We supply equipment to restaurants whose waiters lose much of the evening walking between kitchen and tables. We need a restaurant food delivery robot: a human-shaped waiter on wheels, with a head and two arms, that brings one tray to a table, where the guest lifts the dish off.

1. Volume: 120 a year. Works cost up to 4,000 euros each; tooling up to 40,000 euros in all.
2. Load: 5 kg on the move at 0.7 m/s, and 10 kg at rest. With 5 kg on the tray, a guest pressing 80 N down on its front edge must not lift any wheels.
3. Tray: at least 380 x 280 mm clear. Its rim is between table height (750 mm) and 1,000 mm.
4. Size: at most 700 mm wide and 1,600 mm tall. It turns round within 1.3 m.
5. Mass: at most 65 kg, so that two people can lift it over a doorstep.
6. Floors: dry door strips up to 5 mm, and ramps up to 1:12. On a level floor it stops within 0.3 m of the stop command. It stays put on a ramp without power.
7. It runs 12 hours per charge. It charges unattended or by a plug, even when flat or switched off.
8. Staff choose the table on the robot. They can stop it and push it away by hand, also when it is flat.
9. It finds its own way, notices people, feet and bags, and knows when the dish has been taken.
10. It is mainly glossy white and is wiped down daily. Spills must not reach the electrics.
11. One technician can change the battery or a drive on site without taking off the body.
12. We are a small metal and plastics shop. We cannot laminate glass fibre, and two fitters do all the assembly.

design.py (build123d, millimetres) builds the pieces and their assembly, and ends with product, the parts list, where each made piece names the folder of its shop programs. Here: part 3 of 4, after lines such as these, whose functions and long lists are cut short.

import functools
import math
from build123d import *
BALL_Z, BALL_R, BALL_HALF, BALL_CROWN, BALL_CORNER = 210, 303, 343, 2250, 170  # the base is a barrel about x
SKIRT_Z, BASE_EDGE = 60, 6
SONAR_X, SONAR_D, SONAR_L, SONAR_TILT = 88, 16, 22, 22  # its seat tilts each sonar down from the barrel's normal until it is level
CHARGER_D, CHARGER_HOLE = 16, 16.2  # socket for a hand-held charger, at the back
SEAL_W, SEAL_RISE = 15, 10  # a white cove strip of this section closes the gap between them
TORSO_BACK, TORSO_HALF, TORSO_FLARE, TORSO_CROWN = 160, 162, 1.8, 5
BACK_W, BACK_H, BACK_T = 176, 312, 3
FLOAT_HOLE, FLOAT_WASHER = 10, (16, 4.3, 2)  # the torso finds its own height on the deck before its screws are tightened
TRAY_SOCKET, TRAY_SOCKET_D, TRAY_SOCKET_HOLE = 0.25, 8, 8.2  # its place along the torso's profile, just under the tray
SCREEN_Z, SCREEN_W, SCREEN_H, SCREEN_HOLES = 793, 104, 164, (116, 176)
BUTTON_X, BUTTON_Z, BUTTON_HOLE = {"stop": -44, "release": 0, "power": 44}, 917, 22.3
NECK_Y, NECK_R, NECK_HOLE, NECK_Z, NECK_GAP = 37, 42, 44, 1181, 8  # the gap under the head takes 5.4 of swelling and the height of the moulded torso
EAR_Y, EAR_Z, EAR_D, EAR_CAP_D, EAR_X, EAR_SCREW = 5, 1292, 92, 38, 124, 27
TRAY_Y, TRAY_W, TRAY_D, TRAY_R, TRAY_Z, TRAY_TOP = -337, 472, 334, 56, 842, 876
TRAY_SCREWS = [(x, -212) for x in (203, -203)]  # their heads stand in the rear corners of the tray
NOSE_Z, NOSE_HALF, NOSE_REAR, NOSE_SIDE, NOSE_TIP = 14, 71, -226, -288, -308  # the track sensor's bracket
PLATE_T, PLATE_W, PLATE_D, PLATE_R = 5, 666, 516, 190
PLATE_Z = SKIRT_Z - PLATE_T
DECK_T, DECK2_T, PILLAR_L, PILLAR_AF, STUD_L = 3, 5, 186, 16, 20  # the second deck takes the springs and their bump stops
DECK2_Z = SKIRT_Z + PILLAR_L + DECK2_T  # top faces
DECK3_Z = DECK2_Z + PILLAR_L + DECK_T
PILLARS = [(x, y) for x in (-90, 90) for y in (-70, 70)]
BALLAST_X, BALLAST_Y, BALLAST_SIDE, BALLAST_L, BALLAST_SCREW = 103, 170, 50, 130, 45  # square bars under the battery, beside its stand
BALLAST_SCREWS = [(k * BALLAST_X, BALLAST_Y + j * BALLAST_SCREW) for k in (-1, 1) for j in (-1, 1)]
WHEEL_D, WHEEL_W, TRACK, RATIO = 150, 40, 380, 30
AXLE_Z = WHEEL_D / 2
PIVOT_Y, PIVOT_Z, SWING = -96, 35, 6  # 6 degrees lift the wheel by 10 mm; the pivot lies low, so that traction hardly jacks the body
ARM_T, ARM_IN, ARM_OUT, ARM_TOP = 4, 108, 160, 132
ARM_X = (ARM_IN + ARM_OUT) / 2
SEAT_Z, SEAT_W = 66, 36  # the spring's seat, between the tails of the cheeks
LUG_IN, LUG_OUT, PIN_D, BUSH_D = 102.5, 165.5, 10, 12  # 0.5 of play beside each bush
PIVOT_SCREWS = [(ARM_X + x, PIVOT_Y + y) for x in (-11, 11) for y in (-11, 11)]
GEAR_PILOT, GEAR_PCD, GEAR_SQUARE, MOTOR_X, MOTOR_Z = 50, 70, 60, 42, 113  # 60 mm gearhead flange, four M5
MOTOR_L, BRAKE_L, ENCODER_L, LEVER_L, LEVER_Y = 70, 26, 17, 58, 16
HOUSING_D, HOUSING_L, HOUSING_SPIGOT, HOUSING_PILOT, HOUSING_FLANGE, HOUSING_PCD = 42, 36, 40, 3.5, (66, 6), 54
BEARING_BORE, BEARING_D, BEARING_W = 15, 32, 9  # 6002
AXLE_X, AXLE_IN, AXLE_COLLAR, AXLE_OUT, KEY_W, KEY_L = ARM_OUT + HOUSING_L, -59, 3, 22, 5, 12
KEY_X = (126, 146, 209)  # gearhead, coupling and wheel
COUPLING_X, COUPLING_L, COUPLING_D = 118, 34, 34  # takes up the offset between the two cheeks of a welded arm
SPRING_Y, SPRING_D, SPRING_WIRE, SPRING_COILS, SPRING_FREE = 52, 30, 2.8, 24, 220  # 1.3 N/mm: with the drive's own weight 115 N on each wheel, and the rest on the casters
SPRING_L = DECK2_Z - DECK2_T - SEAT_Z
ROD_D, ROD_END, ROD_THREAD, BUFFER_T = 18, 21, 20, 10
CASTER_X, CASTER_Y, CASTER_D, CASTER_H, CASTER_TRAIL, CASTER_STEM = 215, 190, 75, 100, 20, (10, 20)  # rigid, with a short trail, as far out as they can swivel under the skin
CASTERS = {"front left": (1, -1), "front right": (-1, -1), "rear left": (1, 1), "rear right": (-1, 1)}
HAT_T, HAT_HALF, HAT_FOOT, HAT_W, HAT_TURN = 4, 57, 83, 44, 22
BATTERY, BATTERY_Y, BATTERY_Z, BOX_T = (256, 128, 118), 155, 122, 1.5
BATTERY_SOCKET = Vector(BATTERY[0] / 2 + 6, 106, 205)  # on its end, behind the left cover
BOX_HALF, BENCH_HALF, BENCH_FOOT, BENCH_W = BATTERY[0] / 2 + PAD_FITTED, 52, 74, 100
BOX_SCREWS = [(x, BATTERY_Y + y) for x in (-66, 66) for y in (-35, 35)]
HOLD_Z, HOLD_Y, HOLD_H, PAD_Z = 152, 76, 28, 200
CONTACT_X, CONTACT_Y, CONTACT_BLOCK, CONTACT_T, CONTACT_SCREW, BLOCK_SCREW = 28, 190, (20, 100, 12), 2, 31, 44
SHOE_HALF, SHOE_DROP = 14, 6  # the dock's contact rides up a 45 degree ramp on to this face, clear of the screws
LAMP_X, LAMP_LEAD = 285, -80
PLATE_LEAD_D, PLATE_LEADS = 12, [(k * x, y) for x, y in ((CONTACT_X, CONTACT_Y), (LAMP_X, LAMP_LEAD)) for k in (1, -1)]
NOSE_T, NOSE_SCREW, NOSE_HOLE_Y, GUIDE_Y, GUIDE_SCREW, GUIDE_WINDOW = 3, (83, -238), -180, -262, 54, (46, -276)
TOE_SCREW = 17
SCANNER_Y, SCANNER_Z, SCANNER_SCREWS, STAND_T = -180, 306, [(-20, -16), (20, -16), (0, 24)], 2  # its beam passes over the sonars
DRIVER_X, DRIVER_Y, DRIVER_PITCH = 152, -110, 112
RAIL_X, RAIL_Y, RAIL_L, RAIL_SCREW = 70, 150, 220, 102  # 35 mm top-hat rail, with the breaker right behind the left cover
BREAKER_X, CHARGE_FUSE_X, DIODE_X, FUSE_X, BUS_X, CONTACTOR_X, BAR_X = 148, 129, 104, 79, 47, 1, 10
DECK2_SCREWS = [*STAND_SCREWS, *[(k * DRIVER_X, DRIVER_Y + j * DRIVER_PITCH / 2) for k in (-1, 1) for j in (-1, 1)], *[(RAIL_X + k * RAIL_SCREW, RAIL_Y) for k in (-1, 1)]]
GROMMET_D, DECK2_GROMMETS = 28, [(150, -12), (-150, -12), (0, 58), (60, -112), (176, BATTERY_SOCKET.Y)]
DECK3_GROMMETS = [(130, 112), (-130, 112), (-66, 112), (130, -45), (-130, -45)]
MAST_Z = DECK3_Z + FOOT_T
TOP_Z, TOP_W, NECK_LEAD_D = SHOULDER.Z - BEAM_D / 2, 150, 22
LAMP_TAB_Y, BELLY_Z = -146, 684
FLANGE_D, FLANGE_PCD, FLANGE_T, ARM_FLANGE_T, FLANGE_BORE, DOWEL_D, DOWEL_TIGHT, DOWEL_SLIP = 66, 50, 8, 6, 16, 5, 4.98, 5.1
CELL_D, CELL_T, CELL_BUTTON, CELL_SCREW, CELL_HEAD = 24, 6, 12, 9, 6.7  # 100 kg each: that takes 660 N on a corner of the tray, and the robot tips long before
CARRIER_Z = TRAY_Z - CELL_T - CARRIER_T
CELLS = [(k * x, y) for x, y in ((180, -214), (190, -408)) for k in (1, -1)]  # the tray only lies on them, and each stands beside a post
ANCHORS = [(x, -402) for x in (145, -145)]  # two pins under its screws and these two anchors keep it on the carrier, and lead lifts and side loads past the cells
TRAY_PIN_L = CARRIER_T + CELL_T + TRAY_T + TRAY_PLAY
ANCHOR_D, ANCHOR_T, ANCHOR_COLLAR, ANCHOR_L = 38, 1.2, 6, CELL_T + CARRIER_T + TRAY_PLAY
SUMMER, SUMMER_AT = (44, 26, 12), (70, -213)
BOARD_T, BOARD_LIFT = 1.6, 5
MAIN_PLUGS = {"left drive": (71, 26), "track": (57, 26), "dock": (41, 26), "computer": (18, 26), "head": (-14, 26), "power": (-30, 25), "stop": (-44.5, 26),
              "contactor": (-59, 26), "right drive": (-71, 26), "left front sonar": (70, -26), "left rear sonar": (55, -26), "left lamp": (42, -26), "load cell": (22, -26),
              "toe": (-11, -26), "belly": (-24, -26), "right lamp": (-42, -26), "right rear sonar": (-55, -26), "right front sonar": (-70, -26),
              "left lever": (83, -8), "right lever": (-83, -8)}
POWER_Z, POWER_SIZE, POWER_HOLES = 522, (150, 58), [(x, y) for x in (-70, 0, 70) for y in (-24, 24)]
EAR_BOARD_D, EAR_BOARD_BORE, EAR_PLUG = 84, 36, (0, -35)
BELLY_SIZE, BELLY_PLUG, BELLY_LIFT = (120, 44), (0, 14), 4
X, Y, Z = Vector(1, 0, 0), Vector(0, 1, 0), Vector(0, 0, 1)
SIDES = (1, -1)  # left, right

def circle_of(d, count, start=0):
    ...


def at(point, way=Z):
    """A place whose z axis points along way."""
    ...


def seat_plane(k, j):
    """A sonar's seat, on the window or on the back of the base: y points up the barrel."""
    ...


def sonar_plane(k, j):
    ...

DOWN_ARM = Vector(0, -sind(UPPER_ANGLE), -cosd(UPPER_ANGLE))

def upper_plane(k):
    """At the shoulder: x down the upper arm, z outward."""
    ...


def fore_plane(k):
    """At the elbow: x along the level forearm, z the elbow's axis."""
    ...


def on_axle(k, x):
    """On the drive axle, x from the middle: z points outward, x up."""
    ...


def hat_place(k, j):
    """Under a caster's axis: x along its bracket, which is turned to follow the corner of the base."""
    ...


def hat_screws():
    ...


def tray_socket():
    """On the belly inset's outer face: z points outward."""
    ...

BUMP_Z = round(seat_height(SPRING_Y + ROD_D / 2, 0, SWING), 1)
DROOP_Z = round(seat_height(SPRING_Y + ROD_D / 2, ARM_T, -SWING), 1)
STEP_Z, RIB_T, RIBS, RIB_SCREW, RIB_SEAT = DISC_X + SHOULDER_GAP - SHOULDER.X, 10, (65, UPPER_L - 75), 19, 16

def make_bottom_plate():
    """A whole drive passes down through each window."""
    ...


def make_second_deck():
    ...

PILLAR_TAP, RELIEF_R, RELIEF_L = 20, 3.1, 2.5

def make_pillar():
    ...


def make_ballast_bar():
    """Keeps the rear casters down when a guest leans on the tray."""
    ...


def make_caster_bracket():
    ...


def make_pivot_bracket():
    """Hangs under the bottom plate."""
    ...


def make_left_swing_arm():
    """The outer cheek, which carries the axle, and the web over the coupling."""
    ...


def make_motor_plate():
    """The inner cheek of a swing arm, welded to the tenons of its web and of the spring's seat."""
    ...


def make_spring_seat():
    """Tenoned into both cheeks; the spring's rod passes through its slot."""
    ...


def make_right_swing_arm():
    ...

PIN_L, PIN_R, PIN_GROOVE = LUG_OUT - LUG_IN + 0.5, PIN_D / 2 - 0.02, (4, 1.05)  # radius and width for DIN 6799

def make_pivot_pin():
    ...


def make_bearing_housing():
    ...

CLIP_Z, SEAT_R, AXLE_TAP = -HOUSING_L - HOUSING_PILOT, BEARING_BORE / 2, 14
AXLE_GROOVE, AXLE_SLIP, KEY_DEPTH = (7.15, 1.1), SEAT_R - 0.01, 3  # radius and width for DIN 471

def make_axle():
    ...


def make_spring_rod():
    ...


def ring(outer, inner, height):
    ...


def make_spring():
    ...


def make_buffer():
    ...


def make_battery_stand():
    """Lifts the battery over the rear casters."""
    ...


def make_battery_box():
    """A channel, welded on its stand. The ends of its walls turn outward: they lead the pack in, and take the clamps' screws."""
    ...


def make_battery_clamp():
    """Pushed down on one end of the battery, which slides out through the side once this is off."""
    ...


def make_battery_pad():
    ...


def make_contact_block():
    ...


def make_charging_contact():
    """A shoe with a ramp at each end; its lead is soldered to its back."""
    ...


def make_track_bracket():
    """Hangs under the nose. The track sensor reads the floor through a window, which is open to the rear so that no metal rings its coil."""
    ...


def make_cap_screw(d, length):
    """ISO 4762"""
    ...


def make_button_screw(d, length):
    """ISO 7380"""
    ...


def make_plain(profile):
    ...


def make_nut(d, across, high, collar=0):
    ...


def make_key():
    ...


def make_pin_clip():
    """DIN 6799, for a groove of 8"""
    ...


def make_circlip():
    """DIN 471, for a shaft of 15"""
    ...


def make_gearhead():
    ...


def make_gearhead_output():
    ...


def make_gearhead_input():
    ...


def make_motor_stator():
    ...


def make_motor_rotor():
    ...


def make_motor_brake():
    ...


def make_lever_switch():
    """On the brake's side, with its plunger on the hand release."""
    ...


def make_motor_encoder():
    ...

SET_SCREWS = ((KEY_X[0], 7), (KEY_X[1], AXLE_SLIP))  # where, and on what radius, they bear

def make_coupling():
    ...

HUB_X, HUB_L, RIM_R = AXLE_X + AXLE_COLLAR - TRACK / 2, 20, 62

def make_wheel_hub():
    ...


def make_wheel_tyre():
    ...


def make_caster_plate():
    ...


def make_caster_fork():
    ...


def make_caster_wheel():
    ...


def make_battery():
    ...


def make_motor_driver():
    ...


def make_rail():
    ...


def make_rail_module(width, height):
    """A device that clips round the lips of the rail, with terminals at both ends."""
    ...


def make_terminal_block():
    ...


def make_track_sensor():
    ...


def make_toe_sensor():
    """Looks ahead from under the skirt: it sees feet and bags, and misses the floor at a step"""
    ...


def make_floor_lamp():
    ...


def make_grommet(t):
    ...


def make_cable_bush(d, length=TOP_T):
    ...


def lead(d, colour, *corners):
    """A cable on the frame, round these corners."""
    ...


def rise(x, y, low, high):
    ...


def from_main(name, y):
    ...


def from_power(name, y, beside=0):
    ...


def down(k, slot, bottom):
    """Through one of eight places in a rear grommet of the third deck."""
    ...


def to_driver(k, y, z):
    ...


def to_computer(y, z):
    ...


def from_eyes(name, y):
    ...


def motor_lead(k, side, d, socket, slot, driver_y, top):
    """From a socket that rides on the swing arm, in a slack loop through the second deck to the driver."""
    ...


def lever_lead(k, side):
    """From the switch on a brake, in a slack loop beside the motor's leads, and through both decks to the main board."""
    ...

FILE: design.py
def side_cables(k, side):
    front, bus = RAIL_Y - 40, DECK2_Z + 44
    lamp = [*from_main(f"{side} lamp", 128), *down(k, 0, 400), (k * 222, -100, 380), (k * 222, -100, 200), *rise(k * LAMP_X, LAMP_LEAD, 130, PLATE_Z)]
    cables = [
        motor_lead(k, side, 6, (38, MOTOR_L - 18), (5, 0), 36, 316),
        motor_lead(k, side, 3, (35, MOTOR_L + 16), (-3, -5), 22, 326),
        motor_lead(k, side, 4, (30, MOTOR_L + BRAKE_L + 8), (-4, 4), 8, 336),
        lever_lead(k, side),
        lead(4, "red", (CONTACTOR_X + k * 10, front, 284), *rise(CONTACTOR_X + k * 10, 88, 284, 352), (k * 40, -120, 352), *to_driver(k, -38, 352)),
        lead(4, "black", *rise(BUS_X + BAR_X, RAIL_Y - k * 8, bus, 360), (k * 40, -110, 360), *to_driver(k, -28, 360)),
        lead(4, "grey", *from_main(f"{side} drive", 98), *down(k, 5, 375), *to_driver(k, -10, 375)),
        lead(3, "blue", *from_power("brakes", 118 + 4 * k), *down(k, 7, 384), *to_driver(k, -19, 384)),
        *[lead(1.5, colour, *[Vector(corner) + Vector(u, 0, 0) for corner in lamp]) for colour, u in (("red", -0.8), ("black", 0.8))],
        lead(3, "blue", *from_eyes(f"{side} ear", -40), *[(k * x, EAR_Y, EAR_Z + EAR_PLUG[1]) for x in (75, EAR_X - BOARD_T)]),
        lead(3, "grey", *from_eyes(f"{side} speaker", EAR_Y), (k * (EAR_X - BOARD_T - 18), EAR_Y, EAR_Z - 9))]
    for j, end, slot in ((-1, "front", 6), (1, "rear", 1)):
        tail = [sonar_plane(k, j).from_local_coords((0, 0, -SONAR_L - behind)) for behind in (25, 0)]
        cables.append(lead(3, "black", *from_main(f"{side} {end} sonar", 116 + 5 * j), *down(k, slot, 392), (k * 135, j * 170, 392), *tail))
    return cables


def cell_lead(n, x, y):
    """From a load cell, down through the carrier's window to the summing box."""
    high, low, port, edge = TRAY_Z - 3, CARRIER_Z - SUMMER[2] / 2, SUMMER_AT[0] + (15, -15, 5, -5)[n], x - math.copysign(CELL_D, x)
    run = -244 - 4 * (n // 2)
    return lead(1.5, "black", (x - math.copysign(CELL_D / 2, x), y, high), (edge, y, high), (edge, run, high), (0.8 * edge, run, low), (port, run, low), (port, SUMMER_AT[1] - SUMMER[1] / 2, low))


def wiring():
    front, rear, bus, hole = RAIL_Y - 40, RAIL_Y + 40, DECK2_Z + 44, DECK2_GROMMETS[2][1]
    plus, minus, shoe, socket = BUS_X - BAR_X, BUS_X + BAR_X, PLATE_Z - CONTACT_BLOCK[2] - SHOE_DROP, tray_socket().from_local_coords
    loop = lambda x0, x1, end, y, z: [(x0, end, z), (x0, y, z), (x1, y, z), (x1, end, z)]
    from_pack = lambda v, z: [BATTERY_SOCKET + Y * v, *rise(DECK2_GROMMETS[4][0], BATTERY_SOCKET.Y + v, BATTERY_SOCKET.Z, z)]
    from_dock = lambda k, z: [*rise(k * CONTACT_X, CONTACT_Y, shoe, 85), *rise(4 * k, hole, 85, z)]
    from_charger = lambda x, z: [(x, BALL_R - 17, BALL_Z), *rise(x, 250, BALL_Z, z)]
    to_nose = lambda u, z: [(124 + u, -112, 402 + u), *rise(DECK2_GROMMETS[3][0] + u, DECK2_GROMMETS[3][1], 402 + u, 190), *rise(u, NOSE_HOLE_Y, 130, z)]
    to_button = lambda name, y, length: [*rise(BUTTON_X[name], y, 650, BUTTON_Z), (BUTTON_X[name], TORSO_BACK + BACK_T - length, BUTTON_Z)]
    return [
        lead(4, "red", *from_pack(-4, 286), (FUSE_X, 88, 286), (FUSE_X, front, 286)),
        lead(4, "black", *from_pack(4, 340), *rise(minus, RAIL_Y, 340, bus)),
        lead(4, "red", *loop(FUSE_X, BREAKER_X, rear, 212, 284)),
        lead(4, "red", *loop(BREAKER_X, plus, front, 90, 277)),
        lead(4, "red", *loop(plus, CONTACTOR_X, rear, 212, 284)),
        lead(3, "red", *from_dock(1, 268), (24, 94, 268), (DIODE_X - 8, 94, 268), (DIODE_X - 8, front, 268)),
        lead(3, "black", *from_dock(-1, 291), (minus, 92, 291), (minus, front, 291)),
        lead(3, "red", *from_charger(2, 262), (DIODE_X + 8, 225, 262), (DIODE_X + 8, rear, 262)),
        lead(3, "black", *from_charger(-2, 277), (minus, 228, 277), (minus, rear, 277)),
        lead(3, "red", *loop(DIODE_X, CHARGE_FUSE_X, front, 96, 260)),
        lead(4, "red", *loop(CHARGE_FUSE_X, FUSE_X, rear, 208, 276)),  # the chargers join between the pack's fuse and the breaker
        *[lead(3, colour, *rise(bar, RAIL_Y + 14, bus, 385 + u), *rise(DECK3_GROMMETS[2][0] + u, DECK3_GROMMETS[2][1], 385 + u, POWER_Z + u), from_power("battery", 0, u)[0])
          for colour, bar, u in (("red", plus, -2), ("black", minus, 2))],
        lead(4, "grey", *from_power("main", 92), *from_main("power", 92)[::-1]),
        lead(4, "grey", *from_power("computer", 92), (112, 92, 512), (112, 25, 512), *to_computer(25, 512)),
        *[lead(3, "grey", *from_power("buttons", y, u), *to_button(name, y, 35)) for name, y, u in (("power", 108, -1.5), ("release", 104, 1.5))],
        lead(4, "yellow", *from_main("stop", 96), *to_button("stop", 96, 45)[1:]),
        lead(4, "black", *from_main("computer", 98), (MAIN_PLUGS["computer"][0], 98, 660), *to_computer(-50, 660)),
        lead(3, "yellow", *from_main("contactor", 104), *down(-1, 2, 410), *rise(CONTACTOR_X, RAIL_Y, 410, DECK2_Z + 70)),
        lead(3, "grey", *from_main("dock", 132), *down(1, 2, 366), *rise(DIODE_X, RAIL_Y + 10, 366, DECK2_Z + 66)),
        lead(4, "black", *from_main("track", 104), *down(1, 4, 406), *to_nose(4, 26), (4, GUIDE_Y + 11, 26)),
        lead(3, "black", *from_main("toe", 138), *down(1, 3, 398), *to_nose(-4, PLATE_Z - 8), (-4, NOSE_SCREW[1] + 6, PLATE_Z - 8)),
        lead(4, "black", (0, SCANNER_Y + 40, SCANNER_Z + 9), *rise(0, -104, SCANNER_Z + 9, 414), (110, -104, 414), *rise(*DECK3_GROMMETS[3], 414, 530), (80, -15, 530), *to_computer(-15, 530)),
        lead(5, "black", *to_computer(45, 730)[::-1], (-12, 100, 730), (-12, TORSO_BACK - 14, 730)),
        lead(3, "red", *from_main("belly", 90), (-24, 90, BELLY_Z + BELLY_PLUG[1]), *[(0, y, BELLY_Z + BELLY_PLUG[1]) for y in (-100, LAMP_TAB_Y - BELLY_LIFT)]),
        lead(5, "grey", *from_main("head", 114), (MAIN_PLUGS["head"][0], 114, 670), (0, NECK_Y, 780), *from_eyes("in", NECK_Y)[::-1]),
        lead(3, "black", *from_main("load cell", 90), (MAIN_PLUGS["load cell"][0], 90, 810), socket((0, 0, -50)), socket((0, 0, -14))),
        lead(3, "black", socket((0, 0, 1)), socket((0, 0, 54)), (SUMMER_AT[0] - SUMMER[0] / 2, SUMMER_AT[1], CARRIER_Z - SUMMER[2] / 2)),
        *[cell_lead(n, x, y) for n, (x, y) in enumerate(CELLS)], *side_cables(1, "left"), *side_cables(-1, "right")]


# ---------------------------------------------------------------- the order of assembly
def copies(name, last, first=1):
    return [f"{name}-{n}" for n in range(first, last + 1)]


def of_side(name, n, each=1):
    """The copies on the left (n = 1) or the right (n = 2)."""
    return copies(name, n * each, (n - 1) * each + 1)


def put(names, way=None, travel=0):
    names = [names] if isinstance(names, str) else names
    return {"put": names, "from": list(way), "travel": travel} if way is not None else {"put": names}


def laid(name, how="poured"):
    return {"put": [name], "in_place": how}


def group(name, steps, way, travel):
    return [{"group": name, "steps": steps}, put(f"@{name}", way, travel)]


GEARMOTOR = ["Gearhead", "Gearhead output", "Gearhead input", "Motor stator", "Motor rotor", "Motor brake", "Lever switch", "Motor encoder"]


def drive_steps(n, k, side):
    out, one = X * k, lambda *names: [f"{name}-{n}" for name in names]
    keys, bushes, sets = of_side("Key", n, 3), of_side("Pivot bush", n, 2), of_side("Set screw", n, 2)
    bearings = list(zip(of_side("Bearing outer ring", n, 2), of_side("Bearing inner ring", n, 2)))
    gearmotor = [put(one(*GEARMOTOR)), put(keys[0], Z, 120), put(one("Coupling"), out, 40), put(sets[0], -Z, 30)]
    # Both bearings are pressed on by their inner rings; their outer rings slide in the housing
    hub = [put(one("Axle")), put(list(bearings[1]), -out, 70), put(one("Bearing housing"), -out, 70), put(list(bearings[0]), -out, 40), put(one("Circlip"), -out, 30), put(keys[1], Z, 40)]
    unit = [put(f"{side.title()} swing arm-1"), put(one("Spring seat"), -out, 60), put(one("Motor plate"), -out, 15), put(bushes[0], -out, 15), put(bushes[1], out, 15),
            *group(f"{side} gearmotor", gearmotor, -out, 60), put(of_side("Gearhead screw", n, 4), out, 70),
            *group(f"{side} hub", hub, out, 40), put(of_side("Housing screw", n, 4), out, 70), put(sets[1], -Z, 50),
            put(keys[2], Z, 160), put(one("Wheel hub", "Wheel tyre"), out, 60), put(one("Wheel washer"), out, 10), put(one("Wheel screw"), out, 25)]
    # The whole drive goes in, and comes out for service, from below: by its pin and the nut of its spring's rod
    return [*group(f"{side} drive", unit, -Z, 240), put(one("Pivot pin"), out, 220), put(one("Pin clip"), -Z, 60),
            put(f"Buffer-{n + 2}", -Z, 60), put(one("Washer"), -Z, 50), put(one("Lock nut"), -Z, 50)]


def caster_steps(n, corner):
    steps = [put(f"Caster bracket-{n}"), put([f"Caster {part}-{n}" for part in ("plate", "fork", "wheel")], -Z, 70), put(f"Caster nut-{n}", Z, 30)]
    return group(f"{corner} caster", steps, Z, 120)


def contact_steps(n, side):
    return group(f"{side} contact", [put(f"Contact block-{n}"), put(f"Charging contact-{n}", -Z, 10), put(of_side("Contact screw", n, 2), -Z, 20)], -Z, 80)


def upper_halves(n):
    return [("Front", f"Upper arm shell {'BA'[n - 1]}-1", -1), ("Rear", f"Upper arm cover {'AB'[n - 1]}-1", 1)]


def fore_halves(n):
    return [(f"Forearm shell {half}-{n}", [of_side(f"{end} rib", n, 2)[i] for end in ("Elbow", "Wrist")], SIDES[i]) for i, half in enumerate("AB")]


def arm_steps(n, k, side):
    fore, upper = fore_plane(k), upper_plane(k)
    skins = [step for shell, ribs, j in fore_halves(n) for step in group(f"{shell} with ribs", [put(shell), put(ribs, fore.z_dir * -j, 40)], fore.z_dir * j, 140)]
    frame = [put(f"Arm stub-{n}"), put(f"Arm flange-{n}", X * -k, 20), put(f"Arm tube-{n}", DOWN_ARM, 60), put(of_side("Carrier post", n, 2), Z, 260),
             put(f"Dowel-{n}", X * -k, 20), *skins, put(f"{side.title()} hand-1", fore.x_dir, 50), put(f"Wrist screw-{n}", fore.y_dir, 260)]
    rearward = upper.y_dir * k
    halves = [group(f"{side} {end.lower()} half", [put(shell), put(of_side(f"{end} rib", n, 2), rearward * -j, 40)], rearward * j, 200) for end, shell, j in upper_halves(n)]
    return [put(f"Flange sleeve-{n}", X * k, 180), *group(f"{side} arm", frame, X * k, 200), put(of_side("Shoulder screw", n, 4), X * k, 180), *halves[0], *halves[1],
            put(of_side("Rib screw", n, 4), rearward, 200)]


def ear_steps(n, k, side):
    inward = X * -k
    steps = [put(f"Ear ring-{n}"), put(f"Ear cap-{n}", X * k, 10), put(f"Ear board-{n}", inward, 10), put(f"Speaker-{n}", inward, 10), put(of_side("Ear screw", n, 2), inward, 30)]
    return group(f"{side} ear", steps, X * k, 50)


def assembly_order():
    both = [(1, 1, "left"), (2, -1, "right")]
    track = [put("Track bracket-1"), put("Track sensor-1", Z, 50), put(copies("Track sensor screw", 2), -Z, 20)]
    battery_box = [put("Battery stand-1"), put("Battery box-1", Z, 20), *[put(of_side("Battery nut", n, 2), X * -k, 15) for n, k, _ in both]]
    scanner = [put("Scanner bracket-1"), put("Scanner-1", Z, 20), put(copies("Scanner screw", 3), -Z, 60)]
    second_deck = [put("Second deck-1"), put(copies("Lower grommet", len(DECK2_GROMMETS)), Z, 15), put(copies("Spring rod", 2), -Z, 20),
                   put(copies("Rod screw", 2), Z, 30), put(copies("Buffer", 2), -Z, 80), put(copies("Spring", 2), -Z, 240),
                   put(copies("Motor driver", 2), Z, 20), put("Rail-1", Z, 20), *group("scanner", scanner, Z, 50), put(copies("Deck screw", len(DECK2_SCREWS)), Z, 100),
                   put(["Terminal block-1", *copies("Terminal bar", 2)], Z, 80), *[put(f"{name}-1", Z, 80) for name in ("Contactor", "Breaker", "Charge fuse", "Charge diode", "Fuse holder")]]
    third_deck = [put("Third deck-1"), put(copies("Upper grommet", len(DECK3_GROMMETS)), Z, 15)]
    boards = [put("Board panel-1"), put(copies("Board post", 12), -Y, 20), put(["Main board-1", "Power board-1"], Y, 20), put(copies("Board screw", 12), Y, 40)]
    mast = [put("Mast foot-1"), put(copies("Mast upright", 4), Z, 20), put(copies("Mast tab", 2), Y, 60), put("Mast tab-3", -Y, 60), put("Mast top-1", Z, 20),
            put("Shoulder beam-1", Z, 20), put("Neck post-1", Z, 50), *[put(f"{name}-{n}", X * k, 90) for name in ("Beam cheek", "Shoulder flange") for n, k, _ in both],
            {"put": ["Neck bush-1"], "path": [[0, 0, -100], [0, -200, 0]]}, put("Computer-1", Y, 260), put(copies("Computer screw", 4), Z, 800),
            put(copies("Lamp spacer", 2), -Y, 10), put("Belly board-1", -Y, 10), put(copies("Lamp screw", 2), -Y, 25)]
    sonars = lambda j, first: [step for n, k, _ in both for step in (put(f"Sonar seat-{first + n}", seat_plane(k, j).z_dir, 60), put(f"Sonar-{first + n}", sonar_plane(k, j).z_dir, 60))]
    window = [put("Scanner window-1"), *sonars(-1, 0), laid("Window bead-1")]
    base = [put("Base shell-1"), put(copies("Shell insert", 4), -Z, 10), {"group": "window", "steps": window}, {"put": ["@window"], "path": [[0, 120, -40], [0, 0, -300]]},
            *sonars(1, 2), put("Charger socket-1", Y, 30), put("Charger socket nut-1", -Y, 30)]
    torso_shells = [put("Torso shell-1"), put(copies("Shell insert", 8, 5), Y, 10), laid("Band bead-1"), put("Chest panel-1", -Z, 720),
                    {"put": ["Belly inset-1"], "path": [[0, 10, -25], [0, 30, 0], [0, 0, -520]]}, put("Tray socket-1", tray_socket().z_dir, 30), put("Tray socket nut-1", -tray_socket().z_dir, 30),
                    *[put(f"{side.title()} shoulder disc-1", X * k, 60) for _, k, side in both]]
    back = [put("Back cover-1"), put("Touch screen-1", -Y, 20), put(copies("Screen screw", 4), Y, 20), put([f"{name.title()} button-1" for name in BUTTON_X], Y, 60), put(copies("Button nut", 3), -Y, 60)]
    carrier = [put("Tray carrier-1"), put(copies("Tray pin", 2), -Z, 20), put(copies("Load cell", 4), Z, 10), put(copies("Cell screw", 8), -Z, 20), put("Summing box-1", -Z, 20)]
    tray = [put("Tray floor-1"), put("Tray rim-1", Z, 20), put(copies("Tray anchor", 2), -Z, 20)]
    eyes = [put("Eye bracket-1"), put(copies("Eye nut", 2), Z, 10), put(copies("Board post", 14, 13), Y, 15), put("Eye board-1", -Y, 10), put(copies("Eye screw", 2), -Y, 20)]
    jaw = [put("Jaw plate-1"), put("Neck sleeve-1", -Z, 70), put("Head bracket-1", Z, 10), put(copies("Bracket screw", 2), -Z, 70), *group("eyes", eyes, Z, 30), put(copies("Jaw screw", 2), -Z, 70)]
    lugs = [step for n, k, side in both for step in ({"group": f"{side} lug", "steps": [put(f"{side.title()} helmet lug-1"), put(of_side("Lug insert", n, 2), -Z, 15), laid(f"{side.title()} lug bed-1")]},
                                                     {"put": [f"@{side} lug"], "path": [[-40 * k, 0, 0], [0, 0, -120]]})]
    helmet = [put("Helmet-1"), put("Visor-1", -Y, 100), laid("Visor bead-1"), *lugs, {"group": "jaw", "steps": jaw}, {"put": ["@jaw"], "path": [[0, 0, -60], [0, 70, 0], [0, 0, -140]]},
              put(copies("Helmet screw", 4), -Z, 80), *[step for n, k, side in both for step in ear_steps(n, k, side)]]
    return [
        put("Bottom plate-1"), put(copies("Lead bush", 4), Z, 10), put(copies("Pivot bracket", 2), -Z, 20), put(copies("Pivot bracket screw", 8), -Z, 70),
        *[step for n, corner in enumerate(CASTERS, 1) for step in caster_steps(n, corner)], put(copies("Caster bracket screw", 16), Z, 70),
        *contact_steps(1, "left"), *contact_steps(2, "right"), put(copies("Block screw", 4), Z, 80),
        put("Toe sensor-1", -Z, 70), put(copies("Toe screw", 2), -Z, 70), *group("track sensor", track, -Z, 80), put(copies("Track bracket screw", 2), -Z, 70), put(copies("Floor lamp", 2), -Z, 70),
        put(copies("Ballast bar", 2), Z, 100), put(copies("Ballast screw", 4), -Z, 90),
        *group("battery box", battery_box, Z, 190), put(copies("Box screw", 4), Z, 190),
        put(copies("Pillar", 4), Z, 200), put(copies("Pillar screw", 4), -Z, 90), *group("second deck", second_deck, Z, 200),
        *drive_steps(1, 1, "left"), *drive_steps(2, -1, "right"),
        put(copies("Pillar", 8, 5), Z, 100), *group("third deck", third_deck, Z, 40),
        *group("mast", mast, Z, 40), put(copies("Washer", 6, 3), Z, 800), put(copies("Lock nut", 6, 3), Z, 800), *group("boards", boards, Y, 220), put(copies("Panel screw", 4), Y, 220),
        *[step for n, k, side in both for step in group(f"{side} guard", [put(f"Wheel guard-{n}"), put(of_side("Cover post", n, 4), X * -k, 50)], X * k, 60)],
        put(copies("Guard screw", 4), Z, 1200), *group("base", base, Z, 1200), put(copies("Shell screw", 4), -Z, 80), put("Battery-1", X, 460),
        *[step for n, k, side in both for step in (*group(f"{side} clamp", [put(f"Battery clamp-{n}"), put(f"Battery pad-{n}", X * -k, 40)], X * k, 220), put(of_side("Battery screw", n, 2), X * k, 200))],
        *[step for n, k, _ in both for step in (put(f"Side cover-{n}", X * k, 170), put(of_side("Cover screw", n, 4), X * k, 20))],
        *group("torso", torso_shells, Z, 820), put(copies("Wide washer", 4), Y, 170), put(copies("Torso screw", 4), Y, 170), laid("Waist seal-1", "wound"),
        *group("back", back, Y, 220), put(copies("Back screw", 4), Y, 170),
        *group("service", [put("Service cover-1"), put("Vent baffle-1", -Y, 20)], Y, 170), put(copies("Service screw", 4), Y, 170),
        *arm_steps(1, 1, "left"), *arm_steps(2, -1, "right"),
        *group("carrier", carrier, Z, 420), put(copies("Wide washer", 8, 5), Z, 420), put(copies("Carrier screw", 4), Z, 420),
        *group("tray", tray, Z, 420), put(copies("Tray seal", 2), Z, 420), put(copies("Tray washer", 2), Z, 420), put(copies("Tray screw", 2), Z, 420),
        put(copies("Tray washer", 4, 3), -Z, 100), put(copies("Tray screw", 4, 3), -Z, 100),
        put("Neck collar-1", Z, 140), *group("head", helmet, Z, 120), put("Clamp screw-1", Y, 280)]

def joins():
    """Nylon shells are primed before they are bonded. Every screw in a tapped metal hole of the drives, the chassis and the shoulders goes in with threadlocker."""
    pairs = lambda how, base, *names: [[name, base, how] for name in names]
    found = [
        *[[upright, plate, "weld"] for upright in copies("Mast upright", 4) for plate in ("Mast foot-1", "Mast top-1")],  # MIG fillet welds
        *[[f"Mast tab-{tab}", f"Mast upright-{n}", "weld"] for tab, n in ((1, 2), (1, 4), (2, 2), (2, 4), (3, 1), (3, 3))],
        *pairs("weld", "Mast top-1", "Neck post-1", *copies("Beam cheek", 2)), *pairs("weld", "Shoulder beam-1", *copies("Beam cheek", 2), *copies("Shoulder flange", 2)),
        *pairs("glue", "Bottom plate-1", *copies("Lead bush", 4)), ["Neck bush-1", "Mast top-1", "glue"], ["Battery box-1", "Battery stand-1", "weld"],
        *pairs("snap", "Second deck-1", *copies("Lower grommet", len(DECK2_GROMMETS))), *pairs("snap", "Third deck-1", *copies("Upper grommet", len(DECK3_GROMMETS))),
        # Nuts and posts in sheet metal clinch themselves: the sheet flows into their knurl and groove
        *pairs("press", "Board panel-1", *copies("Board post", 12)),
        *pairs("press", "Eye bracket-1", *copies("Eye nut", 2), *copies("Board post", 14, 13)),
        *pairs("press", "Battery box-1", *copies("Battery nut", 4)), *pairs("press", "Tray carrier-1", *copies("Tray pin", 2)),
        *pairs("snap", "Rail-1", "Contactor-1", "Terminal block-1", "Breaker-1", "Charge fuse-1", "Charge diode-1", "Fuse holder-1"),
        *pairs("glue", "Bottom plate-1", *copies("Floor lamp", 2)), ["Summing box-1", "Tray carrier-1", "glue"], ["Vent baffle-1", "Service cover-1", "glue"],
        *pairs("glue", "Tray floor-1", *copies("Tray anchor", 2)), *[["Tray floor-1", cell, "rests"] for cell in copies("Load cell", 4)],
        # The knurled brass inserts are melted into the plastic
        *pairs("press", "Base shell-1", *copies("Shell insert", 4)), *pairs("press", "Torso shell-1", *copies("Shell insert", 8, 5)),
        *pairs("press", "Left helmet lug-1", *copies("Lug insert", 2)), *pairs("press", "Right helmet lug-1", *copies("Lug insert", 4, 3)),
        *pairs("glue", "Base shell-1", *copies("Sonar seat", 4, 3)), *pairs("glue", "Scanner window-1", *copies("Sonar seat", 2)),
        *[[sonar, seat, "glue"] for sonar, seat in zip(copies("Sonar", 4), copies("Sonar seat", 4))],
        *pairs("glue", "Window bead-1", "Scanner window-1", "Base shell-1"), ["Tray rim-1", "Tray floor-1", "glue"], ["Neck collar-1", "Chest panel-1", "glue"],
        *pairs("glue", "Torso shell-1", "Band bead-1", "Waist seal-1", "Left shoulder disc-1", "Right shoulder disc-1"), *pairs("glue", "Band bead-1", "Chest panel-1", "Belly inset-1"),
        *pairs("glue", "Visor bead-1", "Visor-1", "Helmet-1"), *pairs("glue", "Helmet-1", *copies("Ear ring", 2)), ["Neck sleeve-1", "Jaw plate-1", "glue"], ["Head bracket-1", "Neck post-1", "clamp"]]
    for n, side in ((1, "Left"), (2, "Right")):
        found += [
            *pairs("weld", f"Arm stub-{n}", f"Arm flange-{n}", f"Arm tube-{n}"), *pairs("weld", f"Arm tube-{n}", *of_side("Carrier post", n, 2)),
            [f"Forearm shell A-{n}", f"Forearm shell B-{n}", "glue"], *pairs("glue", f"Arm tube-{n}", f"Forearm shell A-{n}", f"Forearm shell B-{n}"),
            *[[rib_copy, seat, "glue"] for shell, ribs, _ in fore_halves(n) for rib_copy in ribs for seat in (shell, f"Arm tube-{n}")],
            *[[rib_copy, shell, "glue"] for end, shell, _ in upper_halves(n) for rib_copy in of_side(f"{end} rib", n, 2)],
            *pairs("clamp", f"Arm tube-{n}", *of_side("Front rib", n, 2), *of_side("Rear rib", n, 2)),
            [f"Dowel-{n}", f"Arm flange-{n}", "press"], [f"Flange sleeve-{n}", f"Shoulder flange-{n}", "glue"], [f"Battery pad-{n}", f"Battery clamp-{n}", "glue"],
            *pairs("glue", f"{side} lug bed-1", f"{side} helmet lug-1", "Helmet-1"), *pairs("weld", f"Spring seat-{n}", f"Motor plate-{n}", f"{side} swing arm-1"),
            [f"Ear cap-{n}", f"Ear ring-{n}", "glue"], [f"Circlip-{n}", f"Axle-{n}", "snap"],
            [f"Motor plate-{n}", f"{side} swing arm-1", "weld"], [f"Pivot bush-{2 * n - 1}", f"Motor plate-{n}", "press"], [f"Pivot bush-{2 * n}", f"{side} swing arm-1", "press"],
            *pairs("glue", f"Bearing housing-{n}", *of_side("Bearing outer ring", n, 2)),
            *pairs("press", f"Axle-{n}", *of_side("Bearing inner ring", n, 2)), *pairs("press", f"Spring rod-{n}", f"Buffer-{n}", f"Buffer-{n + 2}"),
            *pairs("press", f"Wheel guard-{n}", *of_side("Cover post", n, 4))]
    return found


def moving_parts():
    """Bodies, joints, stops, springs, gearing and drives of both wheels and the four casters."""
    found = {"bodies": {"frame": ["Bottom plate-1"]}, "joints": [], "stops": [], "springs": [], "couples": [], "drives": []}
    hinge = lambda name, on, point, axis, **more: found["joints"].append({"name": name, "type": "hinge", "on": on, "moves": name, "at": list(point), "axis": list(axis), **more})
    for n, k, side in ((1, 1, "left"), (2, -1, "right")):
        one = lambda *names: [f"{name}-{n}" for name in names]
        arm, seat, suspension, wheel, rotor = f"{side.title()} swing arm-1", f"Spring seat-{n}", f"{side} suspension", f"{side} wheel", f"{side} rotor"
        found["bodies"] |= {
            suspension: [arm, seat, *one("Motor plate", "Gearhead", "Motor stator", "Motor brake", "Lever switch", "Motor encoder", "Bearing housing"), *of_side("Pivot bush", n, 2),
                         *of_side("Gearhead screw", n, 4), *of_side("Housing screw", n, 4), *of_side("Bearing outer ring", n, 2)],
            wheel: [*one("Axle", "Gearhead output", "Coupling", "Circlip", "Wheel hub", "Wheel tyre", "Wheel washer", "Wheel screw"), *of_side("Key", n, 3),
                    *of_side("Set screw", n, 2), *of_side("Bearing inner ring", n, 2)],
            rotor: one("Motor rotor", "Gearhead input")}
        hinge(suspension, "frame", (k * ARM_X, PIVOT_Y, PIVOT_Z), X, range=[-SWING, SWING])  # the wheel drops only into a dip of the floor
        hinge(wheel, suspension, (k * TRACK / 2, 0, AXLE_Z), X)
        hinge(rotor, suspension, (k * MOTOR_X, 0, MOTOR_Z), Z)
        found["stops"] += [{"joint": suspension, "at": SWING, "between": [seat, f"Buffer-{n}"]}, {"joint": suspension, "at": -SWING, "between": [seat, f"Buffer-{n + 2}"]}]
        found["springs"].append({"copy": f"Spring-{n}", "from": [suspension, [k * ARM_X, SPRING_Y, SEAT_Z]], "to": ["frame", [k * ARM_X, SPRING_Y, SEAT_Z + SPRING_L]]})
        found["couples"].append({"follows": rotor, "drive": wheel, "ratio": k * RATIO, "between": one("Gearhead input", "Gearhead output"), "unit": True})
        found["drives"].append({"joint": wheel, "by": one("Motor stator", "Motor rotor"), "rated": 4, "peak": 8, "speed": 535, "brake": True})  # 0.7 m/s; 60 W through 30:1 give 5 Nm at 600 deg/s
    for n, (corner, (k, j)) in enumerate(CASTERS.items(), 1):
        found["bodies"] |= {f"{corner} swivel": [f"Caster fork-{n}"], f"{corner} caster": [f"Caster wheel-{n}"]}
        hinge(f"{corner} swivel", "frame", (k * CASTER_X, j * CASTER_Y, CASTER_H - 10), Z)
        hinge(f"{corner} caster", f"{corner} swivel", (k * CASTER_X, j * CASTER_Y + CASTER_TRAIL, CASTER_D / 2), X)
    return found


# ---------------------------------------------------------------- the list of pieces
def thread(d, pitch, start, end, male=False):
    return {"male": male, "d": d, "pitch": pitch, "from": list(start), "to": list(end)}


def made(material, finish, *names, **more):
    return {name: {"folder": name.lower().replace(" ", "_"), "material": material, "finish": finish, **more} for name in names}


def standard(size, *names):
    return {name: {"bought": size} for name in names}


def bought(name, what, finish, grams, material="ABS", **more):
    return {name: {"bought": what, "finish": finish, "material": material, "grams": grams, **more}}


def piece_list():
    steel, sheet_aluminium, bar = "mild steel S235", "aluminium 5052-H32", "free-cutting steel 11SMnPb30"
    white, black, frame, smoked = "#f4f5f4 paint", "#0c0c0e plastic", "dark grey paint", "#0a0c16 plastic"
    gearmotor = "planetary gearbox 30:1, right angle, with brushless servo motor 24 V 60 W 3000 rpm, 0.1 Nm spring brake with monitored hand release, and 1000 line encoder"
    bead = lambda name, grams: bought(name, "elastic polyurethane adhesive, from the cartridge", "black rubber", grams, "rubber", flexible=True)
    distributor = "rail distribution block, 2 poles 40 A"
    caster, wheel = "swivel caster 75 mm, offset 20, with stem M10 x 20, double ball race, 70 kg", "drive wheel 150 x 40, polyurethane on aluminium, bore 15 keyed"
    return {
        **made("PA6", white, "Base shell", "Torso shell", "Helmet"), **made("ABS", "#2f86d6 plastic", "Side cover"),
        **made("acrylic", smoked, "Scanner window", "Belly inset"), **made("PC", smoked, "Visor", flexible=True), **made("acrylic", black, "Chest panel"), **made("acrylic", "#a8dcff plastic", "Ear ring"),
        **made("ABS", "#2a6f96 plastic", "Ear cap"), **made("ABS", "white plastic", "Front rib", "Rear rib", "Elbow rib", "Wrist rib"),
        **made("PETG", "white plastic", "Left helmet lug", "Right helmet lug"), **made("PETG", "#0c0c0e paint", "Neck collar", "Neck sleeve"), **made("PETG", black, "Sonar seat", "Vent baffle"),
        **made("ABS", white, "Back cover", "Service cover", "Upper arm shell A", "Upper arm shell B", "Upper arm cover A", "Upper arm cover B",
               "Forearm shell A", "Forearm shell B"),
        **made("PETG", white, "Left shoulder disc", "Right shoulder disc", "Left hand", "Right hand"),
        **made("ash", "mahogany", "Tray rim"), **made("plywood", "cherry", "Tray floor"),
        **made(steel, frame, "Bottom plate", "Ballast bar", "Caster bracket", "Pivot bracket", "Left swing arm", "Right swing arm", "Motor plate", "Spring seat", "Battery stand", "Battery box", "Battery clamp",
               "Mast foot", "Mast upright", "Mast top", "Mast tab", "Beam cheek", "Shoulder beam", "Shoulder flange", "Neck post", "Arm flange", "Arm stub", "Arm tube", "Carrier post"),
        **made(sheet_aluminium, "aluminium", "Second deck", "Third deck", "Wheel guard", "Scanner bracket", "Tray carrier", "Eye bracket", "Board panel"),
        **made(sheet_aluminium, "black paint", "Track bracket"), **made(sheet_aluminium, white, "Jaw plate"),
        **made("aluminium 6061-T6", "aluminium", "Bearing housing", "Head bracket"), **made(bar, "zinc steel", "Pivot pin", "Spring rod"),
        **made(bar, "zinc steel", "Pillar", threads=[thread(8, 1.25, (0, 0, 0), (0, 0, PILLAR_TAP)), thread(8, 1.25, (0, 0, PILLAR_L + RELIEF_L), (0, 0, PILLAR_L + STUD_L), True)]),
        **made("steel C45", "blackened steel", "Axle"), **made("spring steel", "blackened steel", "Spring"), **made("rubber NR", "black rubber", "Buffer"), **made("foam", "black rubber", "Battery pad", "Tray seal"),
        **made("acetal (POM)", black, "Contact block"), **made("copper", "nickel", "Charging contact"),
        **made("FR4", "green", "Main board", "Power board", "Eye board", "Ear board", "Belly board"),
        **bought("Gearhead", gearmotor, "aluminium", 900, "aluminium 6061-T6", threads=[thread(5, 0.8, (x, y, 0), (x, y, -10)) for x, y in circle_of(GEAR_PCD, 4, 45)]),
        **bought("Gearhead output", gearmotor, "steel", 160, "steel C45"), **bought("Gearhead input", gearmotor, "steel", 35, "steel C45"),
        **bought("Motor stator", gearmotor, "black paint", 480, "aluminium 6061-T6"), **bought("Motor rotor", gearmotor, "steel", 170, "steel C45"),
        **bought("Motor brake", gearmotor, "zinc steel", 220, steel), **bought("Lever switch", gearmotor, black, 6), **bought("Motor encoder", gearmotor, black, 40),
        **bought("Coupling", "Oldham coupling 34 x 34, 14 Nm rated, keyed bores 14 and 15", "aluminium", 60, "aluminium 6061-T6",
                 threads=[thread(4, 0.7, (-COUPLING_D / 2, 0, x - COUPLING_X), (-r, 0, x - COUPLING_X)) for x, r in SET_SCREWS]),
        **bought("Wheel hub", wheel, "aluminium", 360, "aluminium A380"), **bought("Wheel tyre", wheel, "#303030 rubber", 260, "TPU"),
        **bought("Caster plate", caster, "zinc steel", 110, steel, threads=[thread(CASTER_STEM[0], 1.5, (0, 0, CASTER_H), (0, 0, CASTER_H + CASTER_STEM[1]), True)]),
        **bought("Caster fork", caster, "zinc steel", 150, steel), **bought("Caster wheel", caster, "#404040 rubber", 120, "TPU"),
        **bought("Pivot bush", "flanged PTFE-lined bronze bush 10 x 12 x 7, flange 18 x 1", "bronze", 3, "phosphor bronze"), **bought("Key", "DIN 6885 A parallel key 5 x 5 x 12", "steel", 2, "steel C45"),
        **bought("Circlip", "DIN 471 circlip 15 x 1", "blackened steel", 1, "spring steel", flexible=True), **bought("Wheel washer", "DIN 440 washer 6.6 x 22 x 2", "zinc steel", 5, steel),
        **bought("Battery", "LiFePO4 battery pack 25.6 V 30 Ah with protection board and thermistor", "#1f4f9c plastic", 6000),
        **bought("Motor driver", "brushless servo driver 24 V 10 A with brake output and forced-release input, RS-485", "black paint", 260, "aluminium 6063-T6"),
        **bought("Rail", f"EN 60715 top-hat rail 35 x 7.5 x {RAIL_L}", "zinc steel", 77, steel), **bought("Fuse holder", "rail fuse holder with fuse 10 x 38, 20 A", "grey plastic", 65),
        **bought("Charge fuse", "rail fuse holder with fuse 10 x 38, 10 A", "grey plastic", 65), **bought("Breaker", "DC circuit breaker 16 A, main switch", "white plastic", 110),
        **bought("Charge diode", "rail ideal-diode module, two inputs 30 V 10 A, each with a signal contact", "white plastic", 110),
        **bought("Contactor", "safety contactor 12 V coil, 25 A DC", "grey plastic", 230),
        **bought("Terminal block", distributor, "grey plastic", 40), **bought("Terminal bar", distributor, "brass", 35, "brass C360"),
        **bought("Scanner", "2D laser scanner 12 m, 5 V 2 W, USB", black, 190, threads=[thread(3, 0.5, (x, y, 0), (x, y, 8)) for x, y in SCANNER_SCREWS]),
        **bought("Sonar", "ultrasonic sensor 40 kHz 5 V, flanged, 16 mm", "#3a3d42 plastic", 12),
        **bought("Track sensor", "magnetic track sensor with tag reader 12 V, RS-485", black, 90, threads=[thread(4, 0.7, (k * GUIDE_SCREW, 0, 0), (k * GUIDE_SCREW, 0, 9)) for k in SIDES]),
        **bought("Floor lamp", "self-adhesive LED strip, blue, 12 V 1.5 W", "#7080ff plastic", 12),
        **bought("Toe sensor", "time-of-flight ranger 8 x 8 zones, 60 degrees, 5 V, with a taught switching output", black, 12),
        **bought("Load cell", "button load cell 100 kg, 2 mV/V, 24 x 6, potted", "stainless steel", 14, "stainless steel 304",
                 threads=[thread(3, 0.5, (0, j * CELL_SCREW, 0), (0, j * CELL_SCREW, CELL_T - 1)) for j in SIDES]),
        **bought("Tray anchor", "bonding fastener, perforated base 38 x 1.2 with tapped collar M4 x 10", "stainless steel", 10, "stainless steel 316", threads=[thread(4, 0.7, (0, 0, -ANCHOR_L), (0, 0, 0))]),
        **bought("Tray washer", "mudguard washer 4.3 x 15 x 1", "stainless steel", 1, "stainless steel 304"),
        **bought("Summing box", "potted junction box for four load cells, with M8 plug lead", black, 22),
        **bought("Tray socket", "panel socket M8, 4 poles, IP67, with lead", "nickel", 6, "brass C360", threads=[thread(TRAY_SOCKET_D, 0.5, (0, 0, 0), (0, 0, -9), True)]),
        **bought("Tray socket nut", "panel nut M8 x 0.5", "nickel", 1, "brass C360", threads=[thread(TRAY_SOCKET_D, 0.5, (0, 0, 0), (0, 0, 2.5))]),
        **bought("Charger socket", "panel socket M16, 2 poles 10 A, IP67", "nickel", 20, "brass C360", threads=[thread(CHARGER_D, 1, (0, 0, 0), (0, 0, -12), True)]),
        **bought("Charger socket nut", "panel nut M16 x 1", "nickel", 3, "brass C360", threads=[thread(CHARGER_D, 1, (0, 0, 0), (0, 0, 3))]),
        **bead("Window bead", 30), **bead("Band bead", 50), **bead("Visor bead", 8), **bead("Left lug bed", 1), **bead("Right lug bed", 1),
        **bought("Waist seal", f"white EPDM cove strip {SEAL_W} x {SEAL_RISE}, by the metre", "#f4f5f4 rubber", 85, "rubber", flexible=True),
        **bought("Wide washer", "heavy washer 4.3 x 16 x 2", "stainless steel", 3, "stainless steel 304"),
        **bought("Computer", "fanless ARM computer 5 V 7 W with RS-232 port and Wi-Fi aerial", "black paint", 420, "aluminium 6063-T6"),
        **bought("Touch screen", "7 inch panel touch screen 5 V 3 W", black, 330,
                 threads=[thread(3, 0.5, (x, y, 0), (x, y, -8)) for x in (-SCREEN_HOLES[0] / 2, SCREEN_HOLES[0] / 2) for y in (-SCREEN_HOLES[1] / 2, SCREEN_HOLES[1] / 2)]),
        **bought("Stop button", "emergency stop switch 22 mm, two NC contacts, twist to reset", "red plastic", 45, threads=[thread(22, 1, (0, 0, 0), (0, 0, -14), True)]),
        **bought("Power button", "latching push switch 22 mm, 3 A, with lit ring 12 to 30 V", "stainless steel", 30, "stainless steel 304", threads=[thread(22, 1, (0, 0, 0), (0, 0, -14), True)]),
        **bought("Release button", "momentary push switch 22 mm, 3 A", "stainless steel", 30, "stainless steel 304", threads=[thread(22, 1, (0, 0, 0), (0, 0, -14), True)]),
        **bought("Button nut", "panel nut M22 x 1", "nickel", 6, "brass C360", threads=[thread(22, 1, (0, 0, 0), (0, 0, 4))]),
        **bought("Speaker", "loudspeaker 40 mm 8 ohm 2 W", black, 30),
        **bought("Lower grommet", "rubber grommet for a 28 mm hole in 5 mm plate", "black rubber", 4, "rubber", flexible=True),
        **bought("Upper grommet", "rubber grommet for a 28 mm hole in 3 mm plate", "black rubber", 3, "rubber", flexible=True),
        **bought("Flange sleeve", "nylon sleeve 12 x 16 x 14", "white plastic", 1, "PA6"),
        **bought("Lamp spacer", "nylon spacer 4.3 x 8 x 4", "white plastic", 1, "PA6"),
        **{name: piece for place, d in (("Lead", PLATE_LEAD_D), ("Neck", NECK_LEAD_D))
           for name, piece in bought(f"{place} bush", f"nylon cable bush for a {d} mm hole", black, 1, "PA6").items()},
        # Each bearing is one sealed unit, listed as its two rings
        **standard("BEARING 6002", "Bearing outer ring", "Bearing inner ring"), **standard("DIN6799 8", "Pin clip"), **standard("ISO2338 5x12", "Dowel"),
        **standard("ISO4026 M4x6", "Set screw"), **standard("ISO7089 M8", "Washer"), **standard("ISO7040 M8", "Lock nut"), **standard("ISO7040 M10", "Caster nut"),
        **standard("CLINCH M4", "Battery nut", "Eye nut"), **standard("STANDOFF M3x8", "Board post"), **standard("STANDOFF M4x12", "Cover post"),
        **standard("INSERT M4x4", "Shell insert"), **standard("INSERT M4x8", "Lug insert"), **standard("ISO10642 M3x6", "Cell screw"),
        **standard("ISO4762 M8x20", "Pillar screw", "Ballast screw"), **standard("ISO4762 M8x16", "Rod screw"), **standard("ISO4762 M6x14", "Shoulder screw"),
        **standard("ISO4762 M6x12", "Wheel screw"), **standard("ISO4762 M5x25", "Clamp screw"), **standard("ISO7380 M5x12", "Bracket screw"), **standard("ISO4762 M5x12", "Gearhead screw"),
        **standard("ISO4762 M4x10", "Housing screw"), **standard("ISO4762 M4x30", "Rib screw"), **standard("ISO4762 M5x10", "Pivot bracket screw", "Caster bracket screw"),
        **standard("ISO7380 M5x8", "Box screw", "Guard screw", "Track bracket screw"), **standard("ISO7380 M4x16", "Block screw"),
        **standard("ISO7380 M4x12", "Contact screw", "Back screw", "Carrier screw"), **standard("ISO7380 M4x10", "Shell screw", "Cover screw", "Lamp screw", "Helmet screw", "Torso screw"),
        "Tray screw": {"bought": "ISO7380 M4x8", "finish": "stainless steel"}, "Tray pin": {"bought": "STANDOFF M4x16", "finish": "stainless steel"},
        **standard("ISO7380 M4x8", "Deck screw", "Battery screw", "Toe screw", "Track sensor screw", "Jaw screw", "Service screw"), **standard("ISO7380 M4x6", "Computer screw"),
        **standard("ISO7380 M3x10", "Ear screw"), **standard("ISO7380 M3x8", "Scanner screw", "Screen screw"), **standard("ISO7380 M3x6", "Board screw", "Eye screw"),
        **standard("TAPPING 4.2x13", "Wrist screw"), **standard("TAPPING 4.2x9.5", "Panel screw")}


if __name__ == "__main__":
    cap, button, tube = functools.cache(make_cap_screw), functools.cache(make_button_screw), functools.cache(ring)
    one = lambda make, places: (lambda piece: [place * piece for place in places])(make())
    screws = lambda piece, points, way=Z: [at(point, way) * piece for point in points]
    level = lambda points, z: [(x, y, z) for x, y in points]
    turned = [Rot(0, 0, 0), Rot(0, 0, 180)]  # left, right
    motors = [side * Pos(MOTOR_X, 0, MOTOR_Z) for side in turned]
    axle = lambda *xs: [on_axle(k, x) for k in SIDES for x in xs]
    casters = [Pos(k * CASTER_X, j * CASTER_Y, 0) for k, j in CASTERS.values()]
    sonars, charger = [(k, j) for j in (-1, 1) for k in SIDES], Plane((0, BALL_R, BALL_Z), x_dir=Z, z_dir=Y).location
    rods, contacts = [(k * ARM_X, SPRING_Y) for k in SIDES], [(k * CONTACT_X, CONTACT_Y) for k in SIDES]
    block_z, wide_washer = PLATE_Z - CONTACT_BLOCK[2], ring(*FLOAT_WASHER)
    back = lambda x, z, y=0: Plane((x, TORSO_BACK + y, z), x_dir=-X, z_dir=Y).location
    facing = lambda y, z: Plane((0, y, z), x_dir=X, z_dir=-Y).location
    ribs = lambda j: [upper_plane(k).location * Plane((x - RIB_T / 2, 0, 0), x_dir=Z * -j * k, z_dir=X).location for k in SIDES for x in RIBS]
    fore_ribs = lambda x: [fore_plane(k).location * Plane((x, 0, 0), x_dir=Y * j, z_dir=X).location for k in SIDES for j in SIDES]
    rail = lambda x: Pos(x, RAIL_Y, DECK2_Z)
    clinch = make_plain([(2, -0.9), (2.7, -0.9), (2.7, 0), (3.95, 0), (3.95, 2), (2, 2)])
    insert = lambda d, length: Pos(0, 0, 0) * make_plain([(d / 2, 0), (d / 2 + 0.5, 0), (d / 2 + 0.5, -length), (d / 2, -length)])
    bush = make_plain([(5, 1), (9, 1), (9, 0), (BUSH_D / 2 + 0.02, 0), (BUSH_D / 2 + 0.02, -6), (5, -6)])
    dowel = make_plain([(0, 0), (2, 0), (DOWEL_D / 2, 0.6), (DOWEL_D / 2, 11.4), (2, 12), (0, 12)])
    sleeve = make_plain([(6, 0), (FLANGE_BORE / 2, 0), (FLANGE_BORE / 2, 13), (FLANGE_BORE / 2 - 1, 14), (6, 14)])  # centres the arm
    set_screw = make_plain([(0, 0), (2, 0), (2, -5.5), (1.5, -6), (0, -6)])
    bearings = axle(ARM_OUT - HOUSING_PILOT, AXLE_X - BEARING_W)
    keepers = [at(p) for p in level(TRAY_SCREWS, CARRIER_Z + TRAY_PIN_L)] + [at(p, -Z) for p in level(ANCHORS, TRAY_Z - ANCHOR_L)]
    assembly = Compound(children=[
        Pos(0, 0, PLATE_Z) * make_bottom_plate(),  # Bottom plate-1
        *screws(make_cable_bush(PLATE_LEAD_D, PLATE_T), level(PLATE_LEADS, SKIRT_Z)),  # Lead bush
        *one(make_pivot_bracket, [Pos(k * ARM_X, PIVOT_Y, PLATE_Z) * Rot(0, 180, 0) for k in SIDES]),  # Pivot bracket
        *screws(cap(5, 10), [(k * x, y, PLATE_Z - ARM_T) for k in SIDES for x, y in PIVOT_SCREWS], -Z),  # Pivot bracket screw
        *one(make_pivot_pin, [at((k * LUG_OUT, PIVOT_Y, PIVOT_Z), X * k) for k in SIDES]),  # Pivot pin
        *one(make_pin_clip, [Plane((k * (LUG_OUT - PIN_L), PIVOT_Y, PIVOT_Z), x_dir=Z, z_dir=X * -k).location for k in SIDES]),  # Pin clip
        Pos(0, 0, 0) * make_left_swing_arm(),  # Left swing arm-1
        Pos(0, 0, 0) * make_right_swing_arm(),  # Right swing arm-1
        *one(make_motor_plate, [Plane.YZ.offset(x).location for x in (ARM_IN, -ARM_IN - ARM_T)]),  # Motor plate
        *one(make_spring_seat, [Pos(x, y, SEAT_Z - ARM_T) for x, y in rods]),  # Spring seat
        *[at((k * x, PIVOT_Y, PIVOT_Z), X * k * way) * bush for k in SIDES for x, way in ((ARM_IN, -1), (ARM_OUT, 1))],  # Pivot bush
        *one(make_gearhead, axle(ARM_IN)),  # Gearhead
        *one(make_gearhead_output, axle(ARM_IN)),  # Gearhead output
        *one(make_gearhead_input, motors),  # Gearhead input
        *one(make_motor_stator, motors),  # Motor stator
        *one(make_motor_rotor, motors),  # Motor rotor
        *one(make_motor_brake, [place * Pos(0, 0, MOTOR_L) for place in motors]),  # Motor brake
        *one(make_lever_switch, [place * Pos(0, 0, MOTOR_L) for place in motors]),  # Lever switch
        *one(make_motor_encoder, [place * Pos(0, 0, MOTOR_L + BRAKE_L) for place in motors]),  # Motor encoder
        *[place * Pos(x, y, 0) * cap(5, 12) for place in axle(ARM_IN + ARM_T) for x, y in circle_of(GEAR_PCD, 4, 45)],  # Gearhead screw
        *one(make_coupling, axle(COUPLING_X)),  # Coupling
        *[on_axle(k, x) * at((-r - 6, 0, 0), -X) * set_screw for k in SIDES for x, r in SET_SCREWS],  # Set screw
        *one(make_key, [on_axle(k, x) * Pos(r - KEY_DEPTH, 0, 0) for k in SIDES for x, r in zip(KEY_X, (7, SEAT_R, SEAT_R))]),  # Key
        *one(make_bearing_housing, axle(ARM_OUT)),  # Bearing housing
        *[place * Pos(x, y, 0) * cap(4, 10) for place in axle(ARM_OUT + HOUSING_FLANGE[1]) for x, y in circle_of(HOUSING_PCD, 4)],  # Housing screw
        *[place * tube(BEARING_D, 20.6, BEARING_W) for place in bearings],  # Bearing outer ring
        *[place * tube(20.4, BEARING_BORE, BEARING_W) for place in bearings],  # Bearing inner ring
        *one(make_axle, axle(AXLE_X)),  # Axle
        *one(make_circlip, axle(AXLE_X + CLIP_Z - 1)),  # Circlip
        *one(make_wheel_hub, axle(TRACK / 2)),  # Wheel hub
        *one(make_wheel_tyre, axle(TRACK / 2)),  # Wheel tyre
        *[place * tube(22, 6.6, 2) for place in axle(TRACK / 2 + HUB_X + HUB_L)],  # Wheel washer
        *[place * cap(6, 12) for place in axle(TRACK / 2 + HUB_X + HUB_L + 2)],  # Wheel screw
        *one(make_spring, [Pos(x, y, SEAT_Z) for x, y in rods]),  # Spring
        *one(make_spring_rod, [Pos(x, y, DECK2_Z - DECK2_T) for x, y in rods]),  # Spring rod
        *screws(cap(8, 16), level(rods, DECK2_Z)),  # Rod screw
        *one(make_buffer, [Pos(x, y, z) for z in (BUMP_Z, DROOP_Z - BUFFER_T) for x, y in rods]),  # Buffer
        *screws(tube(16, 8.4, 1.6), level(rods, DROOP_Z - BUFFER_T), -Z),  # Washer
        *screws(tube(16, 8.4, 1.6), level(PILLARS, MAST_Z)),  # Washer
        *screws(make_nut(8, 13, 6.8, 2.4), level(rods, DROOP_Z - BUFFER_T - 1.6), -Z),  # Lock nut
        *screws(make_nut(8, 13, 6.8, 2.4), level(PILLARS, MAST_Z + 1.6)),  # Lock nut
        *one(make_caster_bracket, [hat_place(*corner) for corner in CASTERS.values()]),  # Caster bracket
        *screws(cap(5, 10), level(hat_screws(), SKIRT_Z + HAT_T)),  # Caster bracket screw
        *one(make_caster_plate, casters),  # Caster plate
        *one(make_caster_fork, casters),  # Caster fork
        *one(make_caster_wheel, [place * at((0, CASTER_TRAIL, CASTER_D / 2), X) for place in casters]),  # Caster wheel
        *[place * Pos(0, 0, CASTER_H + HAT_T) * make_nut(10, 16, 8.4, 3) for place in casters],  # Caster nut
        *one(make_contact_block, [Pos(x, y, block_z) for x, y in contacts]),  # Contact block
        *one(make_charging_contact, [Pos(x, y, block_z - CONTACT_T - SHOE_DROP) for x, y in contacts]),  # Charging contact
        *screws(button(4, 12), [(x, y + j * CONTACT_SCREW, block_z - CONTACT_T) for x, y in contacts for j in SIDES], -Z),  # Contact screw
        *screws(button(4, 16), [(x, y + j * BLOCK_SCREW, SKIRT_Z) for x, y in contacts for j in SIDES]),  # Block screw
        Pos(0, 0, 0) * make_track_bracket(),  # Track bracket-1
        *screws(button(5, 8), [(k * NOSE_SCREW[0], NOSE_SCREW[1], PLATE_Z - NOSE_T) for k in SIDES], -Z),  # Track bracket screw
        Pos(0, GUIDE_Y, NOSE_Z + NOSE_T) * make_track_sensor(),  # Track sensor-1
        *screws(button(4, 8), [(k * GUIDE_SCREW, GUIDE_Y, NOSE_Z) for k in SIDES], -Z),  # Track sensor screw
        Pos(0, NOSE_SCREW[1], PLATE_Z) * make_toe_sensor(),  # Toe sensor-1
        *screws(button(4, 8), [(k * TOE_SCREW, NOSE_SCREW[1], PLATE_Z - 3) for k in SIDES], -Z),  # Toe screw
        *one(make_floor_lamp, [Pos(k * LAMP_X, 0, PLATE_Z) for k in SIDES]),  # Floor lamp
        Pos(0, BATTERY_Y, 0) * make_battery_stand(),  # Battery stand-1
        Pos(0, BATTERY_Y, 0) * make_battery_box(),  # Battery box-1
        *screws(button(5, 8), level(BOX_SCREWS, SKIRT_Z + BOX_T)),  # Box screw
        Pos(0, BATTERY_Y, BATTERY_Z) * make_battery(),  # Battery-1
        *one(make_battery_clamp, [Pos(0, BATTERY_Y, 0) * side for side in turned]),  # Battery clamp
        *one(make_battery_pad, [Plane((k * BOX_HALF, BATTERY_Y, PAD_Z), x_dir=Y, z_dir=X * -k).location for k in SIDES]),  # Battery pad
        *[at((k * (BOX_HALF - BOX_T), BATTERY_Y + j * HOLD_Y, HOLD_Z), X * -k) * clinch for k in SIDES for j in SIDES],  # Battery nut
        *[at((k * (BOX_HALF + BOX_T), BATTERY_Y + j * HOLD_Y, HOLD_Z), X * k) * button(4, 8) for k in SIDES for j in SIDES],  # Battery screw
        *one(make_pillar, [Pos(x, y, z) for z in (SKIRT_Z, DECK2_Z) for x, y in PILLARS]),  # Pillar
        *screws(cap(8, 20), level(PILLARS, PLATE_Z), -Z),  # Pillar screw
        *one(make_ballast_bar, [Pos(k * BALLAST_X, BALLAST_Y, SKIRT_Z) * Rot(0, 0, 90) for k in SIDES]),  # Ballast bar
        *screws(cap(8, 20), level(BALLAST_SCREWS, PLATE_Z), -Z),  # Ballast screw
        Pos(0, 0, DECK2_Z - DECK2_T) * make_second_deck(),  # Second deck-1
        *screws(button(4, 8), [(x, y, DECK2_Z + t) for (x, y), t in zip(DECK2_SCREWS, [STAND_T] * 4 + [3] * 4 + [1] * 2)]),  # Deck screw
        *screws(make_grommet(DECK2_T), level(DECK2_GROMMETS, DECK2_Z)),  # Lower grommet
        *screws(make_grommet(DECK_T), level(DECK3_GROMMETS, DECK3_Z)),  # Upper grommet
        *one(make_motor_driver, [Pos(k * DRIVER_X, DRIVER_Y, DECK2_Z) * side for k, side in zip(SIDES, turned)]),  # Motor driver
        rail(RAIL_X) * make_rail(),  # Rail-1
        rail(FUSE_X) * make_rail_module(18, 62),  # Fuse holder-1
        rail(CHARGE_FUSE_X) * make_rail_module(18, 62),  # Charge fuse-1
        rail(DIODE_X) * make_rail_module(30, 66),  # Charge diode-1
        rail(BREAKER_X) * make_rail_module(18, 70),  # Breaker-1
        rail(BUS_X) * make_terminal_block(),  # Terminal block-1
